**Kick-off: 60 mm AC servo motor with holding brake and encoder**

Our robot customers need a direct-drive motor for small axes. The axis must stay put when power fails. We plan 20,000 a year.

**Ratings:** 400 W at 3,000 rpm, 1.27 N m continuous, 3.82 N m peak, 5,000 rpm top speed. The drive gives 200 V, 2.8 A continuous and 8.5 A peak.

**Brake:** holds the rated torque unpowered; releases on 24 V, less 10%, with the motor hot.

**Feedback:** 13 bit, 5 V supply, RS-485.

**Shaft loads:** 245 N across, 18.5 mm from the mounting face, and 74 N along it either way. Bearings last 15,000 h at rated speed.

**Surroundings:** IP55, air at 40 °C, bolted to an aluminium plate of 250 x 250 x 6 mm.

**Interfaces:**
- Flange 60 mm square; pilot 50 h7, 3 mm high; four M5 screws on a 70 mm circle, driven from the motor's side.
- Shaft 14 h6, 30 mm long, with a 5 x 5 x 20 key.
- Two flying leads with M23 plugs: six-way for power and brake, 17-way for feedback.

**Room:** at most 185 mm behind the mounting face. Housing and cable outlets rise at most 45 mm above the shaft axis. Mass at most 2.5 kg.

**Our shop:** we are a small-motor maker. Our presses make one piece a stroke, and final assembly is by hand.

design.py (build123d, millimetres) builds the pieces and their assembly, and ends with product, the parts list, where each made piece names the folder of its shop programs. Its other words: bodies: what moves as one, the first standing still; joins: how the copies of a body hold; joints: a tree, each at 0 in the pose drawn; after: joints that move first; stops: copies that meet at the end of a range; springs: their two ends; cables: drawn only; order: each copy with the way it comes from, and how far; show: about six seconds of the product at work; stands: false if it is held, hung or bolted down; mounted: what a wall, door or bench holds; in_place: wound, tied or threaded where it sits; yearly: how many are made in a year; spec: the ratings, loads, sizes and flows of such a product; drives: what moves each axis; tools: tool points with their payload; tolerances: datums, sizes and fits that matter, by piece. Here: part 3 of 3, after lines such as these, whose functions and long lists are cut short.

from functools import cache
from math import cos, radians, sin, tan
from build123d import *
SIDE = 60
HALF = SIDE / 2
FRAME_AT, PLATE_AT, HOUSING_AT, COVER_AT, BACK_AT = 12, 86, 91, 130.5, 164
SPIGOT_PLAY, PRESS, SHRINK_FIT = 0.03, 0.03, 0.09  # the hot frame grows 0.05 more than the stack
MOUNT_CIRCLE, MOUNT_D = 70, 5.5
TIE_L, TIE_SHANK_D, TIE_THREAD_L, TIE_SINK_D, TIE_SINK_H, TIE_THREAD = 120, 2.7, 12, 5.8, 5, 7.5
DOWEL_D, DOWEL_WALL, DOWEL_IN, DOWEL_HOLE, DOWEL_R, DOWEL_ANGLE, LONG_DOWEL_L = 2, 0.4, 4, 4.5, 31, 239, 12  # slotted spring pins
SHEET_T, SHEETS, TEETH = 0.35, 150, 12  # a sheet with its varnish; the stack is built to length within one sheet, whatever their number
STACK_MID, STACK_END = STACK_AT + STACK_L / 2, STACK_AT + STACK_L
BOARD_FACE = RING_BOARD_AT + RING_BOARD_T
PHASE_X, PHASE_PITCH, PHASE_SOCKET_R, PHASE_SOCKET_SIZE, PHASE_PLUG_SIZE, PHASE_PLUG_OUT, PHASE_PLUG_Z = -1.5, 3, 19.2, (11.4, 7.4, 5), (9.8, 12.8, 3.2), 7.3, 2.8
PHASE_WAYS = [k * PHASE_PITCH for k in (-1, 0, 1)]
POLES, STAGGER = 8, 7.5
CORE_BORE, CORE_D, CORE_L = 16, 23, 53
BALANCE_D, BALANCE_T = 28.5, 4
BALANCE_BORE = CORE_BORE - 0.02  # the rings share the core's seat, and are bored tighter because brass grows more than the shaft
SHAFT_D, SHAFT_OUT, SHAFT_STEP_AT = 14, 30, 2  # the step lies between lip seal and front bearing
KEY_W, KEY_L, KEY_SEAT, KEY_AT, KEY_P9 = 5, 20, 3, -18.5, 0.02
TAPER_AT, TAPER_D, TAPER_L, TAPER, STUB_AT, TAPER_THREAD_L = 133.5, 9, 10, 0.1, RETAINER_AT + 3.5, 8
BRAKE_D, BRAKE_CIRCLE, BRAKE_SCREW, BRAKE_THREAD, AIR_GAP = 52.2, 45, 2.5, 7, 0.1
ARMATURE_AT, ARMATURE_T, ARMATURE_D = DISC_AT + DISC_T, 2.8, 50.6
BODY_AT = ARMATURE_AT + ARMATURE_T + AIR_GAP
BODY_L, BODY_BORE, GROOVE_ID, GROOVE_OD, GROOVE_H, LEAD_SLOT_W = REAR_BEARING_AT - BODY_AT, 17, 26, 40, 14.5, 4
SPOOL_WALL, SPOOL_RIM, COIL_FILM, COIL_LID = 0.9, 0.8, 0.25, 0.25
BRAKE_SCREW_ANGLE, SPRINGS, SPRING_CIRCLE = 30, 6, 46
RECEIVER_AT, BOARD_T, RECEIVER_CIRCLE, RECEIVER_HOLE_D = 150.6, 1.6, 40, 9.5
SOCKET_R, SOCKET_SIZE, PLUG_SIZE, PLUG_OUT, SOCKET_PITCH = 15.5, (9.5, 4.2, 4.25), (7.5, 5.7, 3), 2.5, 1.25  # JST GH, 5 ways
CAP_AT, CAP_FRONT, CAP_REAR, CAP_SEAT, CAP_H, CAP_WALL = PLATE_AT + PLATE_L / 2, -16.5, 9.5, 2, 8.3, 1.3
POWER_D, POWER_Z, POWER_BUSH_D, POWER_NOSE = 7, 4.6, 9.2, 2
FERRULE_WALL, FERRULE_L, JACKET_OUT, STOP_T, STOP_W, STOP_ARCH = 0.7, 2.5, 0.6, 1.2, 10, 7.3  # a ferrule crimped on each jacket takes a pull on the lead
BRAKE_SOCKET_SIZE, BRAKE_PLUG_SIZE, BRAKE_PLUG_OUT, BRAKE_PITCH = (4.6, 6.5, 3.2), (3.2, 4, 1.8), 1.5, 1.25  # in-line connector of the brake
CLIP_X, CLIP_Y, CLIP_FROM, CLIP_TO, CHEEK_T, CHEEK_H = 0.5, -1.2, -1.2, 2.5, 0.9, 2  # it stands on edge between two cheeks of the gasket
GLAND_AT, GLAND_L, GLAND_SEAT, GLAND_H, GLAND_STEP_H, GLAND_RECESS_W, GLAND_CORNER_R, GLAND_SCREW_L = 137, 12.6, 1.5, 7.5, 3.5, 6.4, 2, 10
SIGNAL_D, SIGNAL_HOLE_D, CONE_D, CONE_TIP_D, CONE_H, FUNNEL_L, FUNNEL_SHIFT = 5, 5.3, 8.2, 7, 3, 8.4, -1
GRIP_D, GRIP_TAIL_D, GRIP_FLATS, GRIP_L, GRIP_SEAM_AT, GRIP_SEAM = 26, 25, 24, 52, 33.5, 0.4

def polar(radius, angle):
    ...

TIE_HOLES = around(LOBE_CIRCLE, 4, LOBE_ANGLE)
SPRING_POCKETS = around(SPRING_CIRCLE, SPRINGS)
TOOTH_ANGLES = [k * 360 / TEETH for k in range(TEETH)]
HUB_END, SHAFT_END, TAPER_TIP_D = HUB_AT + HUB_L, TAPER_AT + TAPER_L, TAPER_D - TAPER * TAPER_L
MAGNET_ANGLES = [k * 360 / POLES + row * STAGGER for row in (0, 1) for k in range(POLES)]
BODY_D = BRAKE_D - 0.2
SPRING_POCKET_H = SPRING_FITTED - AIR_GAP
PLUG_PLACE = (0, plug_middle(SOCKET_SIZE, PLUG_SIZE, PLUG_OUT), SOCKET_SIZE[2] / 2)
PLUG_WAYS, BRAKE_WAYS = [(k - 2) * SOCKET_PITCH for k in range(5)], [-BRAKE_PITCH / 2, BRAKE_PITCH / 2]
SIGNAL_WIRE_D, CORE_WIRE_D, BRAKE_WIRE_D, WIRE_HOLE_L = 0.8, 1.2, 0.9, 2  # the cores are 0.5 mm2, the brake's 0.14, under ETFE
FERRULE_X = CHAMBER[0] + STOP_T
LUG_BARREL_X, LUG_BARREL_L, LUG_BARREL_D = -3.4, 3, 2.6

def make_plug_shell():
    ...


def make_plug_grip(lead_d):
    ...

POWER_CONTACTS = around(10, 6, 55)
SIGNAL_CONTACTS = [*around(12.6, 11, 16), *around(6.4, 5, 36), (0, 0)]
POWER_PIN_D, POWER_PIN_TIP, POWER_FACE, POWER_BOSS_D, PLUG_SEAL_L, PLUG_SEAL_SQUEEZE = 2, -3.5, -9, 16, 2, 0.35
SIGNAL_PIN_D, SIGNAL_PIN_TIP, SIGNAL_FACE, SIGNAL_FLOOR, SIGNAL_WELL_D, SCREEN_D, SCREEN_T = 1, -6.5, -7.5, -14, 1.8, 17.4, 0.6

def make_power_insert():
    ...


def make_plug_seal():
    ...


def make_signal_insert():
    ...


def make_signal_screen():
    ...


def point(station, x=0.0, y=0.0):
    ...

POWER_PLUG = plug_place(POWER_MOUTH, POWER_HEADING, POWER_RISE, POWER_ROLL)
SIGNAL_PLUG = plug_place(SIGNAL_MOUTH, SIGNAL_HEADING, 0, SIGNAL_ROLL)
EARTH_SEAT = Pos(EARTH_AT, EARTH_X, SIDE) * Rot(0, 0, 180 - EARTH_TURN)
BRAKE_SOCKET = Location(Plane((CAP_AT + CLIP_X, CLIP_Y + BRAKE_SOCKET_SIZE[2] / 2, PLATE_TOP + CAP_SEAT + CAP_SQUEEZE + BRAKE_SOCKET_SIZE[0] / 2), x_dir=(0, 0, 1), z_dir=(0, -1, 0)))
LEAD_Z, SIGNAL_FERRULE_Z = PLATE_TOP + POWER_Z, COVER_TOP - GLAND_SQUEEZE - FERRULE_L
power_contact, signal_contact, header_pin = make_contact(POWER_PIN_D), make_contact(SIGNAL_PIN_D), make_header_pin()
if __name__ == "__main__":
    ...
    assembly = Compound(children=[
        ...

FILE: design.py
        POWER_PLUG * make_power_insert(),  # Power plug insert-1
        POWER_PLUG * Pos(0, 0, POWER_FACE) * make_plug_seal(),  # Power plug seal-1
        *[POWER_PLUG * Pos(*spot, POWER_PIN_TIP) * power_contact for spot in POWER_CONTACTS],  # Power plug contact
        SIGNAL_PLUG * make_plug_grip(SIGNAL_D),  # Signal plug grip-1
        SIGNAL_PLUG * make_plug_shell(),  # Signal plug shell-1
        SIGNAL_PLUG * make_signal_insert(),  # Signal plug insert-1
        SIGNAL_PLUG * Pos(0, 0, SIGNAL_FLOOR) * make_signal_screen(),  # Signal plug screen-1
        *[SIGNAL_PLUG * Pos(*spot, SIGNAL_PIN_TIP) * signal_contact for spot in SIGNAL_CONTACTS],  # Signal plug contact
    ])


def copies(name, count, first=1):
    return [f"{name}-{k}" for k in range(first, count + 1)]


def made(folder, material, finish, **more):
    return {"folder": folder, "material": material, "finish": finish, **more}


def bought(name, material, finish, grams, **more):
    return {"bought": name, "material": material, "finish": finish, "grams": grams, **more}


FRONT, REAR, TOP, UNDER = [-1, 0, 0], [1, 0, 0], [0, 0, 1], [0, 0, -1]


def put(names, way, travel):
    return {"put": [names] if isinstance(names, str) else names, "from": way, "travel": travel}


def with_washers(name, count, first_washer, way, travel):
    """Screws that come with their washers on them."""
    return [step for k, screw in enumerate(copies(name, count)) for step in (
        {"group": screw.lower(), "steps": [{"put": [screw]}, put(f"Spring washer-{first_washer + k}", [-v for v in way], travel)]}, put(f"@{screw.lower()}", way, travel))]


def outward(angle):
    return [0, *polar(1, angle)]


def stacked(name):
    return [{"put": [f"{name}-1"]}, *[put(copy, REAR, 5) for copy in copies(name, SHEETS, 2)]]


def lead(d, finish, *points):
    return {"d": d, "finish": finish, "through": [["stator", *[list(v) for v in (p if isinstance(p[0], (list, tuple, Vector)) else [p])]] for p in points]}


def plug_tail(place, depth):
    return (place * Pos(0, 0, depth - GRIP_L)).position, Plane(place).z_dir


PAINT, RESIN = "#1c1c1f paint", "#2b2b2f plastic"
POWER_PLUG_NAME, SIGNAL_PLUG_NAME = "M23 x 1 power plug, 6 pins, 630 V 20 A, overmoulded", "M23 x 1 signal plug, 17 pins, 125 V 3 A, overmoulded"
HEADER_NAME = "board stacking pin header, 2 pins, 2.54 pitch"
BRAKE_CONNECTOR_NAME, DOWEL_NAME = "wire-to-wire connector {}, 2 poles, 1.25 pitch, keyed, 125 V 1 A, 125 C", "slotted spring pin ISO 8752 2x{}"
JACKET_END, SIGNAL_JACKET_END = CAP_AT + FERRULE_X + FERRULE_L + JACKET_OUT, SIGNAL_FERRULE_Z - JACKET_OUT
PHASE_AT, PHASE_TOP = BOARD_FACE + PHASE_PLUG_Z, HALF + PHASE_SOCKET_R + PHASE_SOCKET_SIZE[1] / 2 + PHASE_PLUG_OUT
PLUG_BACK, PLUG_AT = SOCKET_R + SOCKET_SIZE[1] / 2 + PLUG_OUT, RECEIVER_AT + BOARD_T + PLUG_PLACE[2]
BRAKE_FRONT, BRAKE_BACK = CAP_AT + CLIP_X - BRAKE_SOCKET_SIZE[1] / 2 - BRAKE_PLUG_OUT, CAP_AT + CLIP_X + BRAKE_SOCKET_SIZE[1] / 2
BRAKE_BEND, BRAKE_RUN, BRAKE_WAY_Z = 3 * BRAKE_WIRE_D, BODY_D / 2, [BRAKE_SOCKET.position.Z + way for way in BRAKE_WAYS]
BRAKE_DROP = BRAKE_BACK + BRAKE_BEND
LUG_MOUTH, LUG_INSIDE = ((EARTH_SEAT * Pos(LUG_BARREL_X - depth, 0, LUG_BARREL_D / 2)).position for depth in (LUG_BARREL_L, 1))
TO_LUG = Plane(EARTH_SEAT).x_dir
MAGNETS, CONTACTS = copies("Magnet", 2 * POLES), {"Power": len(POWER_CONTACTS), "Signal": len(SIGNAL_CONTACTS)}

product = {
    "name": "AC servo motor, 60 mm, 400 W, with brake and encoder",
    "yearly": 20000,
    "pieces": {
        "Front bracket": made("front_bracket", "aluminium A380", PAINT, threads=[{"male": False, "d": 3, "pitch": 0.5, "from": [*spot, FRAME_AT], "to": [*spot, FRAME_AT - TIE_THREAD]} for spot in TIE_HOLES]),
        "Frame": made("frame", "aluminium 6063-T6", PAINT),
        "Centre plate": made("centre_plate", "aluminium A380", PAINT),
        "Brake housing": made("brake_housing", "aluminium A380", PAINT),
        "Encoder cover": made("encoder_cover", "aluminium A380", PAINT),
        "Tie screw": made("tie_screw", "bolt steel 23MnB4", "blackened steel", threads=[{"male": True, "d": 3, "pitch": 0.5, "from": [0, 0, TIE_THREAD_L - TIE_L], "to": [0, 0, -TIE_L]}]),
        "Label": made("label", "PET", "white plastic"),
        "Star lamination": made("star_lamination", "electrical steel M270-35A", "steel"),
        "Yoke lamination": made("yoke_lamination", "electrical steel M270-35A", "steel"),
        "Bobbin": made("bobbin", "PBT-GF30 V0", "white plastic"),
        "Ring board": made("ring_board", "FR4", "green plastic"),
        "Shaft": made("shaft", "steel C45", "steel", threads=[{"male": False, "d": 3, "pitch": 0.5, "from": [0, 0, SHAFT_END], "to": [0, 0, SHAFT_END - TAPER_THREAD_L]}]),

        "Rotor core": made("rotor_core", "steel C45", "steel"),
        "Balance ring": made("balance_ring", "brass C360", "brass"),
        "Bearing retainer": made("bearing_retainer", "steel DC01", "zinc steel"),
        "Magnet body": made("magnet_body", "sintered steel", "blackened steel"),  # a soft-magnetic iron powder
        "Brake spring": made("brake_spring", "spring steel", "steel"),
        "Brake bobbin": made("brake_bobbin", "PBT-GF30 V0", "white plastic"),
        "Armature": made("armature", "steel DC01", "blackened steel"),
        "Friction disc": made("friction_disc", "bakelite", "#5a4630 plastic"),  # a moulded lining of aramid fibre and phenolic resin for holding brakes, static friction 0.4 on steel
        "Fixed plate": made("fixed_plate", "steel DC01", "blackened steel"),
        "Brake spacer": made("brake_spacer", "cold-heading steel C10C", "zinc steel"),
        "Brake hub": made("brake_hub", "sintered steel", "steel"),
        "Leaf spring": made("leaf_spring", "stainless spring steel 301", "stainless steel"),
        "Encoder base": made("encoder_base", "PPS-GF40", "black plastic"),
        "Encoder hub": made("encoder_hub", "aluminium 7075-T6", "aluminium"),
        "Emitter board": made("emitter_board", "FR4", "green plastic"),
        "Receiver board": made("receiver_board", "FR4", "green plastic"),
        "Power cap": made("power_cap", "PBT-GF30 V0", RESIN),
        "Power bush": made("power_bush", "rubber NBR", "black rubber"),
        "Encoder gland": made("encoder_gland", "PBT-GF30 V0", RESIN),
        "Encoder bush": made("encoder_bush", "rubber NBR", "black rubber"),
        "Coil": bought("enamelled copper wire 0.56, grade 2, class F, 49 turns, 0.44 ohm", "copper", "copper", 13.8),
        "Tooth liner": bought("aramid slot insulation paper 0.13, die-cut with two flaps", "aramid paper", "#e6dcc0 plastic", 0.3, flexible=True),
        "Coil pin": bought("terminal pin 0.8 x 5.4 with anchor groove, tinned brass", "brass C260", "tin", 0.02),
        "Front potting": bought("epoxy potting resin, class F, mineral-filled, 4.5 ml", "epoxy", "#30302c plastic", 7),
        "Rear potting": bought("epoxy potting resin, class F, mineral-filled, 7.5 ml", "epoxy", "#30302c plastic", 12),
        "Slot potting": bought("epoxy potting resin, class F, mineral-filled, 0.8 ml", "epoxy", "#30302c plastic", 1.25),
        "Phase socket": bought("connector socket for boards, side entry, 3 poles, 3 pitch, keyed, 250 V 8.5 A, 125 C", "PA6", "white plastic", 0.6),
        "Phase plug": bought("connector plug, 3 poles, 3 pitch, keyed, 250 V 8.5 A, 125 C", "PA6", "white plastic", 0.7),
        "Brake socket": bought(BRAKE_CONNECTOR_NAME.format("socket"), "PA6", "white plastic", 0.1),
        "Brake plug": bought(BRAKE_CONNECTOR_NAME.format("plug"), "PA6", "white plastic", 0.05),
        "Power ferrule": bought("crimp ferrule 7 x 8.4 x 2.5, cord stop on the lead's jacket", "brass C260", "tin", 0.35),
        "Signal ferrule": bought("crimp ferrule 5 x 6.4 x 2.5, cord stop on the lead's jacket", "brass C260", "tin", 0.25),
        "Magnet": bought("arc magnet NdFeB N48SH, R11.5 x 43 deg x 26.5, nickel-plated", "NdFeB", "nickel", 4.5),
        "Magnet wrap": bought("glass fibre banding tape, resin-cured, 0.2 thick", "glass fibre", "#cdbf8e plastic", 6.5),
        "Shaft key": bought("parallel key DIN 6885 A 5x5x20", "steel C45", "steel", 3.7),
        "Hub key": bought("parallel key DIN 6885 A 3x3x6", "steel C45", "steel", 0.4),
        "Warning sign": bought("hot-surface warning sign, self-adhesive, triangle of 25 side", "PET", "#f5c400 plastic", 0.04),
        "Lip seal": bought("shaft seal G 14x22x3, NBR", "rubber NBR", "black rubber", 1.2),
        "Wave washer": bought("bearing preload wave spring washer 28x34.5x0.4, 2.7 free, 60 N", "spring steel", "blackened steel", 1, flexible=True),
        "Front bearing inner": {"bought": "BEARING 6202"},
        "Front bearing outer": {"bought": "BEARING 6202"},
        "Rear bearing inner": {"bought": "BEARING 6001"},
        "Rear bearing outer": {"bought": "BEARING 6001"},
        "Encoder bearing inner": {"bought": "BEARING 6801"},
        "Encoder bearing outer": {"bought": "BEARING 6801"},
        "Bearing circlip": bought("circlip DIN 471 12x1", "spring steel", "blackened steel", 0.5, flexible=True),
        "Hub circlip": bought("snap ring SW 14 for shafts, 1 x 1.3", "spring steel", "blackened steel", 0.4, flexible=True),
        "Brake coil": bought("enamelled copper wire 0.2, 1430 turns, 24 V 7 W coil", "copper", "copper", 42),
        "Brake potting": bought("epoxy potting resin, class F, 1 ml", "epoxy", "#30302c plastic", 1.3),
        "Code disc": bought("encoder code disc, chrome on glass, 34 x 12 x 1, 2048 lines with index and pole tracks", "glass", "clear", 2),
        "Encoder LED": bought("point-source infrared LED with collimating lens, 850 nm, 30 mA, 4 across", "PC", "clear", 0.1),
        "Header body": bought(HEADER_NAME, "PA6", "black plastic", 0.12),
        "Header pin": bought(HEADER_NAME, "brass C260", "gold", 0.05),
        "Board socket": bought("connector socket JST SM05B-GHS-TB", "PA6", "white plastic", 0.2),
        "Board plug": bought("connector plug JST GHR-05V-S", "PA6", "white plastic", 0.1),
        "Earth terminal": bought("ring terminal M3 for 0.5 mm2", "copper", "tin", 0.2),
        "Cover O-ring": {"bought": "ORING 53x1"},
        "Front dowel": bought(DOWEL_NAME.format(2 * DOWEL_IN), "spring steel", "steel", 0.12),
        "Rear dowel": bought(DOWEL_NAME.format(LONG_DOWEL_L), "spring steel", "steel", 0.18),
        "Cover screw": {"bought": "ISO7045 M3x35", "finish": "blackened steel"},
        "Retainer screw": {"bought": "ISO7045 M2.5x6"},
        "Leaf screw": {"bought": "ISO7045 M2x5"},
        "Plate screw": {"bought": "ISO4762 M2.5x14"},
        "Brake screw": {"bought": "ISO4762 M2.5x8"},
        "Centre screw": {"bought": "ISO4762 M3x20"},
        "Base screw": {"bought": "TAPPING 2.2x6.5"},
        "Emitter screw": {"bought": "TAPPING 2.2x6.5"},
        "Receiver screw": {"bought": "TAPPING 2.2x6.5"},
        "Earth screw": {"bought": "ISO7045 M3x5"},
        "Cap screw": {"bought": "ISO7045 M3x14", "finish": "nickel"},
        "Gland screw": {"bought": "ISO7045 M3x10", "finish": "nickel"},
        "Spring washer": bought("spring washer M3, 5.5 x 0.7, JIS B 1188, captive on its screw", "spring steel", "nickel", 0.1),
        "Cap sleeve": bought("spacer sleeve 3.2 x 4 x 7", "stainless steel 304", "stainless steel", 0.25),
        "Gland sleeve": bought("spacer sleeve 3.2 x 4 x 5", "stainless steel 304", "stainless steel", 0.18),
        "Power plug grip": bought(POWER_PLUG_NAME, "TPU", "#26262a plastic", 17),
        "Power plug shell": bought(POWER_PLUG_NAME, "brass C360", "nickel", 22),
        "Power plug insert": bought(POWER_PLUG_NAME, "PA6", "#2a72b0 plastic", 7),
        "Power plug seal": bought(POWER_PLUG_NAME, "rubber FKM", "#8c9a48 plastic", 0.4),
        "Power plug contact": bought(POWER_PLUG_NAME, "brass C360", "gold", 0.5),
        "Signal plug grip": bought(SIGNAL_PLUG_NAME, "TPU", "#26262a plastic", 17),
        "Signal plug shell": bought(SIGNAL_PLUG_NAME, "brass C360", "nickel", 22),
        "Signal plug insert": bought(SIGNAL_PLUG_NAME, "PA6", "black plastic", 9),
        "Signal plug screen": bought(SIGNAL_PLUG_NAME, "brass C360", "nickel", 2.7),
        "Signal plug contact": bought(SIGNAL_PLUG_NAME, "brass C360", "gold", 0.12),
    },
    "bodies": {
        "stator": [],
        # the friction disc also floats along its splines, and the encoder's case follows the shaft on its leaf spring
        "rotor": ["Shaft-1", "Shaft key-1", "Rotor core-1", *copies("Balance ring", 2), *MAGNETS, "Magnet wrap-1", "Front bearing inner-1", "Rear bearing inner-1", "Bearing circlip-1",
                  "Brake hub-1", "Hub key-1", "Hub circlip-1", "Friction disc-1", "Encoder hub-1", *copies("Encoder bearing inner", 2), "Code disc-1", "Centre screw-1"],
        "armature": ["Armature-1"],
    },
    "joins": [
        # the sheets are bonded by their baking varnish; the frame is shrunk on
        *[[f"{name}-{k}", f"{name}-{k + 1}", "glue"] for name in ("Star lamination", "Yoke lamination") for k in range(1, SHEETS)],
        *[[f"Yoke lamination-{k}", other, "press"] for k in range(1, SHEETS + 1) for other in ("Frame-1", f"Star lamination-{k}")],
        *[[f"Coil-{k}", f"{former}-{k}", "tie"] for k in range(1, TEETH + 1) for former in ("Bobbin", "Tooth liner")],
        *[[f"Coil-{k // 2 + 1}", f"Coil pin-{k + 1}", "solder"] for k in range(2 * TEETH)],
        *[[f"Bobbin-{k // 2 + 1}", f"Coil pin-{k + 1}", "overmould"] for k in range(2 * TEETH)],
        *[[pin, "Ring board-1", "solder"] for pin in copies("Coil pin", 2 * TEETH)],
        ["Phase socket-1", "Ring board-1", "solder"],
        *[[resin, piece, "glue"] for resin in ("Front potting-1", "Rear potting-1") for piece in ("Frame-1", *copies("Coil", TEETH))],
        *[[f"Slot potting-{k}", piece, "glue"] for k in range(1, TEETH + 1) for piece in (f"Tooth liner-{k}", f"Tooth liner-{k % TEETH + 1}")],
        ["Front potting-1", "Yoke lamination-1", "glue"], ["Rear potting-1", f"Yoke lamination-{SHEETS}", "glue"],
        *[[piece, "Shaft-1", "press"] for piece in ("Rotor core-1", *copies("Balance ring", 2), "Front bearing inner-1", "Rear bearing inner-1", "Shaft key-1", "Hub key-1")],
        *[[magnet, "Rotor core-1", "glue"] for magnet in MAGNETS],
        *[[magnet, "Magnet wrap-1", "glue"] for magnet in MAGNETS],
        ["Bearing circlip-1", "Shaft-1", "snap"], ["Hub circlip-1", "Shaft-1", "snap"],
        ["Lip seal-1", "Front bracket-1", "press"],
        *[["Front dowel-1", housing, "press"] for housing in ("Front bracket-1", "Frame-1")],
        *[["Rear dowel-1", housing, "press"] for housing in ("Frame-1", "Centre plate-1", "Brake housing-1")],
        ["Brake coil-1", "Brake bobbin-1", "tie"], *[["Brake potting-1", piece, "glue"] for piece in ("Magnet body-1", "Brake bobbin-1", "Brake coil-1")],
        *[[inner, "Encoder hub-1", "glue"] for inner in copies("Encoder bearing inner", 2)],
        *[[outer, "Encoder base-1", "glue"] for outer in copies("Encoder bearing outer", 2)],
        ["Code disc-1", "Encoder hub-1", "glue"],
        *[[pin, board, "solder"] for pin in copies("Header pin", 2) for board in ("Emitter board-1", "Receiver board-1")],
        ["Encoder LED-1", "Emitter board-1", "solder"], ["Board socket-1", "Receiver board-1", "solder"],
        *[[f"{name} plug-1", f"{name} socket-1", "press"] for name in ("Board", "Phase", "Brake")],  # they latch
        ["Brake socket-1", "Power bush-1", "clamp"],
        # inside the bought plugs, contacts and inserts latch
        *[[piece, f"{plug} plug insert-1", "press"] for plug, count in CONTACTS.items() for piece in (f"{plug} plug shell-1", *copies(f"{plug} plug contact", count))],
        ["Signal plug screen-1", "Signal plug insert-1", "press"],
        # not glue but thread-locking compound, which a driver undoes
        *[[screw, piece, "glue"] for name, count, piece in (("Tie screw", 4, "Front bracket-1"), ("Plate screw", 3, "Magnet body-1"), ("Brake screw", 3, "Magnet body-1"), ("Retainer screw", 3, "Brake housing-1"),
                                                           ("Leaf screw", 2, "Brake housing-1"), ("Centre screw", 1, "Shaft-1")) for screw in copies(name, count)],
        ["Label-1", "Frame-1", "glue"], ["Warning sign-1", "Frame-1", "glue"],
        # not glue but flange sealant: the tie screws hold these faces, and they can be parted
        ["Front bracket-1", "Frame-1", "glue"], ["Frame-1", "Centre plate-1", "glue"], ["Centre plate-1", "Brake housing-1", "glue"],
    ],
    # The springs press with 148 N, so two linings at a radius of 18.2 hold 2.15 N m, and the rated 1.27 down to a friction of 0.24.
    # Spacers, armature and disc are finished to keep the new gap within 0.02. Hot and on 21.6 V the coil pulls 266 N across 0.12, and lifts the springs until the gap has worn to 0.22.
    "joints": [
        {"name": "shaft", "type": "hinge", "on": "stator", "moves": "rotor", "at": point(0), "axis": REAR, "after": {"brake": AIR_GAP}},
        {"name": "brake", "type": "slide", "on": "stator", "moves": "armature", "at": point(ARMATURE_AT), "axis": REAR, "range": [0, AIR_GAP]},
    ],
    "stops": [{"joint": "brake", "at": 0, "between": ["Armature-1", "Friction disc-1"]}, {"joint": "brake", "at": AIR_GAP, "between": ["Armature-1", "Magnet body-1"]}],
    "springs": [{"copy": f"Brake spring-{k}", "from": ["stator", point(BODY_AT + SPRING_POCKET_H, *spot)], "to": ["armature", point(BODY_AT - AIR_GAP, *spot)]} for k, spot in enumerate(SPRING_POCKETS, 1)],
    # With magnets at 100 C the winding gives at least 1.34 N m at 2.8 A and 3.84 at 8.5 A; at 5000 rpm it makes at most 155 V between lines.
    # It loses 42 W cold and 58 hot, 76 with brake, iron and seal. On the usual aluminium plate of 250 x 250 x 6 in air of 40 C
    # the frame reaches 90 to 105 C and the potted winding 15 more, against 155 for class F. The encoder's chips are 125 C grades.
    "drives": [  # all twelve coils act on all sixteen magnets
        {"joint": "shaft", "by": ["Coil-1", "Magnet-1"], "rated": 1.27, "peak": 3.82, "speed": 5000 * 6, "brake": True},
    ],
    "tools": [{"on": "Shaft-1", "at": point(KEY_AT), "payload_kg": 25}],  # the rated 245 N across the shaft
    # Supply, from the drive in its cabinet, which also has the fuses, the overload trip, the brake's own 24 V with relay and surge absorber, and the stop circuit:
    #   U, V, W  200 V, 2.8 A rated, 8.5 A peak: power plug, power lead (0.5 mm2), phase plug and socket, ring board, four coils a phase in star
    #   earth    power plug, power lead, ring terminal and locked screw on bare metal of the frame; its core has a loop of slack, so that it is the last to part.
    #            The spring pins bite into the bare holes of frame, front bracket, centre plate and brake housing, and bond them across the sealant
    #   brake    24 V, 0.29 A: power plug, power lead, brake plug and socket under the cap, brake coil; without current the springs hold the shaft
    #   encoder  5 V, 0.15 A, RS-485 pair and shield: signal plug, encoder lead, socket on the receiver board; the header feeds the emitter
    # The leads end in the grips of the M23 plugs
    "cables": [
        lead(POWER_D, "black rubber", ((JACKET_END, 0, LEAD_Z), FRONT), ((CAP_AT + CAP_FRONT - 2 * POWER_NOSE, 0, LEAD_Z), FRONT), (54.9, 2, 65.3), (40.6, 9, 67.1), (24.4, 20, 67.7), (7.4, 34, 60.6), (-8.1, 38.5, 46.8),
             (-19.6, 31, 30.2), (-22.8, 12, 13.5), (-18.5, -12, 6.5), (-9.5, -38, 4.6), (3.8, -58, 6.3), plug_tail(POWER_PLUG, -2), plug_tail(POWER_PLUG, 10)),
        lead(SIGNAL_D, "black rubber", ((GLAND_AT, 0, SIGNAL_JACKET_END), TOP), ((GLAND_AT, 0, SIDE + 0.8), TOP), ((GLAND_AT - 15.1, 0, SIDE + 15.9), FRONT), (100.6, 7, 71.9), (79.4, 17, 65.6), (60.6, 25, 60.2), (43, 29, 61.9),
             (23.7, 34, 65.4), (5.8, 42, 58.8), (-9, 45.5, 44.6), (-20.8, 39, 28), (-27, 18, 19.5), (-32, -10, 14), plug_tail(SIGNAL_PLUG, -1), plug_tail(SIGNAL_PLUG, 10)),
        *[lead(CORE_WIRE_D, colour, ((JACKET_END, start, LEAD_Z), (1, (PHASE_X + way - start) / 7, 0)), ((PHASE_AT, PHASE_X + way, PHASE_TOP), UNDER), ((PHASE_AT, PHASE_X + way, PHASE_TOP - 1.5), UNDER))
          for colour, start, way in zip(("red plastic", "white plastic", "blue plastic"), (-2.3, -1, 0.6), PHASE_WAYS)],
        lead(CORE_WIRE_D, "green plastic", ((JACKET_END, 1.7, LEAD_Z + 1.8), (1, 0, 0.5)), ((PHASE_AT + 0.4, 1.5, LEAD_Z + 3.8), (1, -0.1, 0)), ((PHASE_AT + 4.2, 2.2, LEAD_Z + 0.1), (0, 0.3, -1)),
             (LUG_MOUTH, TO_LUG), (LUG_INSIDE, TO_LUG)),
        *[lead(BRAKE_WIRE_D, "black plastic", ((JACKET_END, CLIP_Y, z + 1.9), REAR), ((BRAKE_FRONT, CLIP_Y, z), REAR), ((BRAKE_FRONT + 1.5, CLIP_Y, z), REAR)) for z in BRAKE_WAY_Z],
        *[lead(BRAKE_WIRE_D, "black plastic", ((BRAKE_BACK - 1.5, CLIP_Y, z), REAR), ((BRAKE_BACK, CLIP_Y, z), REAR), turn, (point(BRAKE_DROP, y, BRAKE_RUN + BRAKE_BEND), UNDER),
               (point(BRAKE_DROP + BRAKE_BEND, y, BRAKE_RUN), REAR), (point(BODY_AT + 7, y, BRAKE_RUN), REAR), (point(BODY_AT + 10.5, y, BRAKE_RUN - 3.5), UNDER), (point(BODY_AT + 10.5, y, GROOVE_OD / 2 - COIL_FILM), UNDER))
          for y, z, turn in zip((CLIP_Y, 0), BRAKE_WAY_Z, (((BRAKE_DROP, CLIP_Y, BRAKE_WAY_Z[0] - BRAKE_BEND), UNDER), ((BRAKE_DROP + 0.55, -0.5, BRAKE_WAY_Z[1] - 3.2), (0, 0.2, -1))))],
        *[lead(SIGNAL_WIRE_D, colour, ((GLAND_AT, 0.7 * x, SIGNAL_JACKET_END), UNDER), (point(GLAND_AT, 0.7 * x, PLUG_BACK + 5.4), UNDER), (point(GLAND_AT + 2.7, 0.7 * x, PLUG_BACK + 2.7), REAR),
               (point(PLUG_AT - 2.7, x, PLUG_BACK + 2.7), REAR), (point(PLUG_AT, x, PLUG_BACK), UNDER), (point(PLUG_AT, x, PLUG_BACK - 1.5), UNDER))
          for colour, x in zip(("red plastic", "black plastic", "blue plastic", "white plastic", "tin"), PLUG_WAYS)],
    ],
    "order": [
        {"put": ["Front bracket-1"]},
        put("Lip seal-1", FRONT, 10), put("Wave washer-1", REAR, 20), put("Front dowel-1", REAR, 12),
        {"group": "rotor", "steps": [
            {"put": ["Shaft-1"]}, put("Balance ring-1", REAR, 135), put("Rotor core-1", REAR, 130),
            *[put(magnet, outward(angle), 10) for magnet, angle in zip(MAGNETS, MAGNET_ANGLES)],
            put("Balance ring-2", REAR, 80), {"put": ["Magnet wrap-1"], "in_place": "wound"},
            put(["Front bearing inner-1", "Front bearing outer-1"], FRONT, 50)]},
        put("@rotor", REAR, 50),  # a thin sleeve takes the lip seal over the key seat; a jig holds the rotor between centres, and guides the frame over it, until the centre plate is on
        {"group": "stator", "steps": [
            {"group": "yoke", "steps": stacked("Yoke lamination")}, {"put": ["@yoke"]},
            {"group": "teeth", "steps": [*stacked("Star lamination"), *[step for k, angle in enumerate(TOOTH_ANGLES, 1) for step in (
                {"group": f"coil {k}", "steps": [{"put": copies("Coil pin", 2 * k, 2 * k - 1)}, put(f"Bobbin-{k}", FRONT, 10),  # moulded round its pins
                                                 {"put": [f"Tooth liner-{k}"], "in_place": "wound"}, {"put": [f"Coil-{k}"], "in_place": "wound"}]},
                put(f"@coil {k}", outward(angle), 15))]]},
            put("@teeth", REAR, 65),  # into the warmed yoke, down to the jig's plate
            {"group": "ring board", "steps": [{"put": ["Ring board-1"]}, put("Phase socket-1", REAR, 8)]}, put("@ring board", REAR, 10),
            put("Frame-1", FRONT, 75),  # hot, and clocked so that its notch lies over the socket
            *[{"put": names, "in_place": "poured"} for names in (["Front potting-1"], copies("Slot potting", TEETH), ["Rear potting-1"])]]},
        put("@stator", REAR, 140),
        {"group": "centre plate", "steps": [{"put": ["Centre plate-1"]}, put("Rear dowel-1", REAR, 15)]}, put("@centre plate", REAR, 70),
        put("Hub key-1", UNDER, 10), put("Brake hub-1", REAR, 60), put("Hub circlip-1", REAR, 50),
        {"group": "brake", "steps": [
            {"put": ["Magnet body-1"]}, {"group": "brake coil", "steps": [{"put": ["Brake bobbin-1"]}, {"put": ["Brake coil-1"], "in_place": "wound"}]},
            put("@brake coil", FRONT, 20), {"put": ["Brake potting-1"], "in_place": "poured"},
            put(copies("Brake spring", SPRINGS), FRONT, 15), put("Armature-1", FRONT, 10), put(copies("Brake spacer", 3), FRONT, 10), put("Friction disc-1", FRONT, 10),
            put("Fixed plate-1", FRONT, 10), put(copies("Plate screw", 3), FRONT, 20), put("Brake housing-1", REAR, 35), put(copies("Brake screw", 3), REAR, 25)]},
        put("@brake", REAR, 60),  # released by 24 V, so that the disc floats onto the splines as the shaft is turned
        put(copies("Tie screw", 4), REAR, 130),
        put(["Rear bearing inner-1", "Rear bearing outer-1"], REAR, 30),  # pressed on both rings at once, with the shaft's nose on the jig
        put("Bearing circlip-1", REAR, 25), put("Bearing retainer-1", REAR, 25), put(copies("Retainer screw", 3), REAR, 25),
        {"group": "encoder", "steps": [
            {"put": ["Encoder base-1"]}, put("Leaf spring-1", FRONT, 10), put(copies("Base screw", 2), FRONT, 12),
            {"group": "emitter", "steps": [{"put": ["Emitter board-1"]}, put("Encoder LED-1", REAR, 8), put(["Header body-1", *copies("Header pin", 2)], REAR, 8)]}, put("@emitter", REAR, 20), put(copies("Emitter screw", 2), REAR, 20),
            {"group": "code wheel", "steps": [{"put": ["Encoder hub-1"]}, put(["Encoder bearing inner-2", "Encoder bearing outer-2"], FRONT, 20),
                                              put(["Encoder bearing inner-1", "Encoder bearing outer-1"], FRONT, 15), put("Code disc-1", REAR, 8)]},
            put("@code wheel", REAR, 25),  # the disc's track is then centred to 0.005 under a microscope, turning in its bearings, and its glue cured by light
            {"group": "receiver", "steps": [{"put": ["Receiver board-1"]}, put("Board socket-1", REAR, 8)]}, put("@receiver", REAR, 10), put(copies("Receiver screw", 4), REAR, 12)]},
        # Current in phase U aligns the rotor, and the brake holds it. A spanner then turns the hub to the pole signal,
        # and holds it while the centre screw is tightened; the leaf's slots trim the rest
        put("@encoder", REAR, 20), put("Centre screw-1", REAR, 35), put(copies("Leaf screw", 2), REAR, 35), put("Cover O-ring-1", REAR, 35),
        # Both leads come as harnesses, with their bushes and the gland threaded on and ferrules, plugs and terminal crimped;
        # the board plug goes through the cover's window before the cover is shut
        put("Board plug-1", TOP, 20), put("Encoder cover-1", REAR, 35), *with_washers("Cover screw", 4, 5, REAR, 45),
        {"group": "signal outlet", "steps": [{"put": ["Encoder gland-1"]}, put("Encoder bush-1", UNDER, 10), put("Signal ferrule-1", UNDER, 10)]}, put("@signal outlet", TOP, 10),
        put(copies("Gland sleeve", 2), TOP, 12), *with_washers("Gland screw", 2, 3, TOP, 18),
        put("Power bush-1", TOP, 10), put("Power ferrule-1", TOP, 12), put("Phase plug-1", TOP, 20), put("Earth terminal-1", TOP, 12), *with_washers("Earth screw", 1, 9, TOP, 18),
        {"group": "brake connector", "steps": [{"put": ["Brake socket-1"]}, put("Brake plug-1", FRONT, 8)]}, put("@brake connector", TOP, 10), put("Power cap-1", TOP, 12),
        put(copies("Cap sleeve", 2), TOP, 12), *with_washers("Cap screw", 2, 1, TOP, 22),
        put(["Power plug grip-1", "Power plug shell-1", "Power plug insert-1", "Power plug seal-1", *copies("Power plug contact", CONTACTS["Power"])], TOP, 40),
        put(["Signal plug grip-1", "Signal plug shell-1", "Signal plug insert-1", "Signal plug screen-1", *copies("Signal plug contact", CONTACTS["Signal"])], TOP, 40),
        put("Label-1", TOP, 10), put("Warning sign-1", [0, -1, 0], 10), put("Shaft key-1", UNDER, 10),
    ],
    "show": [{"move": {"brake": AIR_GAP}, "seconds": 0.4}, {"move": {"shaft": 90}, "seconds": 0.8}, {"move": {"shaft": -180}, "seconds": 1.2},
             {"move": {"shaft": 1080}, "seconds": 3, "steady": True}, {"move": {"brake": 0}, "seconds": 0.4}],
    # 2.2 kg with brake and leads; 245 N across the shaft and 74 N along it
    "spec": {"grams": 2200, "volts": 200, "watts": 400, "ip": 55, "mates": [["Front bracket-1", f"PCD {MOUNT_CIRCLE}"]],
             "loads": [{"on": "Shaft-1", "newtons": 245, "way": UNDER, "at": point(KEY_AT)}, {"on": "Shaft-1", "newtons": 74, "way": REAR, "at": point(-SHAFT_OUT)}, {"joint": "shaft", "newton_metres": 3.82}]},
    "tolerances": {"Shaft": {"features": [{"at": [(CORE_BORE + PRESS) / 2, 0, STACK_MID], "size": "js6"}]},
                   "Balance ring": {"features": [{"at": [BALANCE_BORE / 2, 0, BALANCE_T / 2], "size": "H7"}]}},
    "stands": False,
    "mounted": ["Front bracket-1"],
}
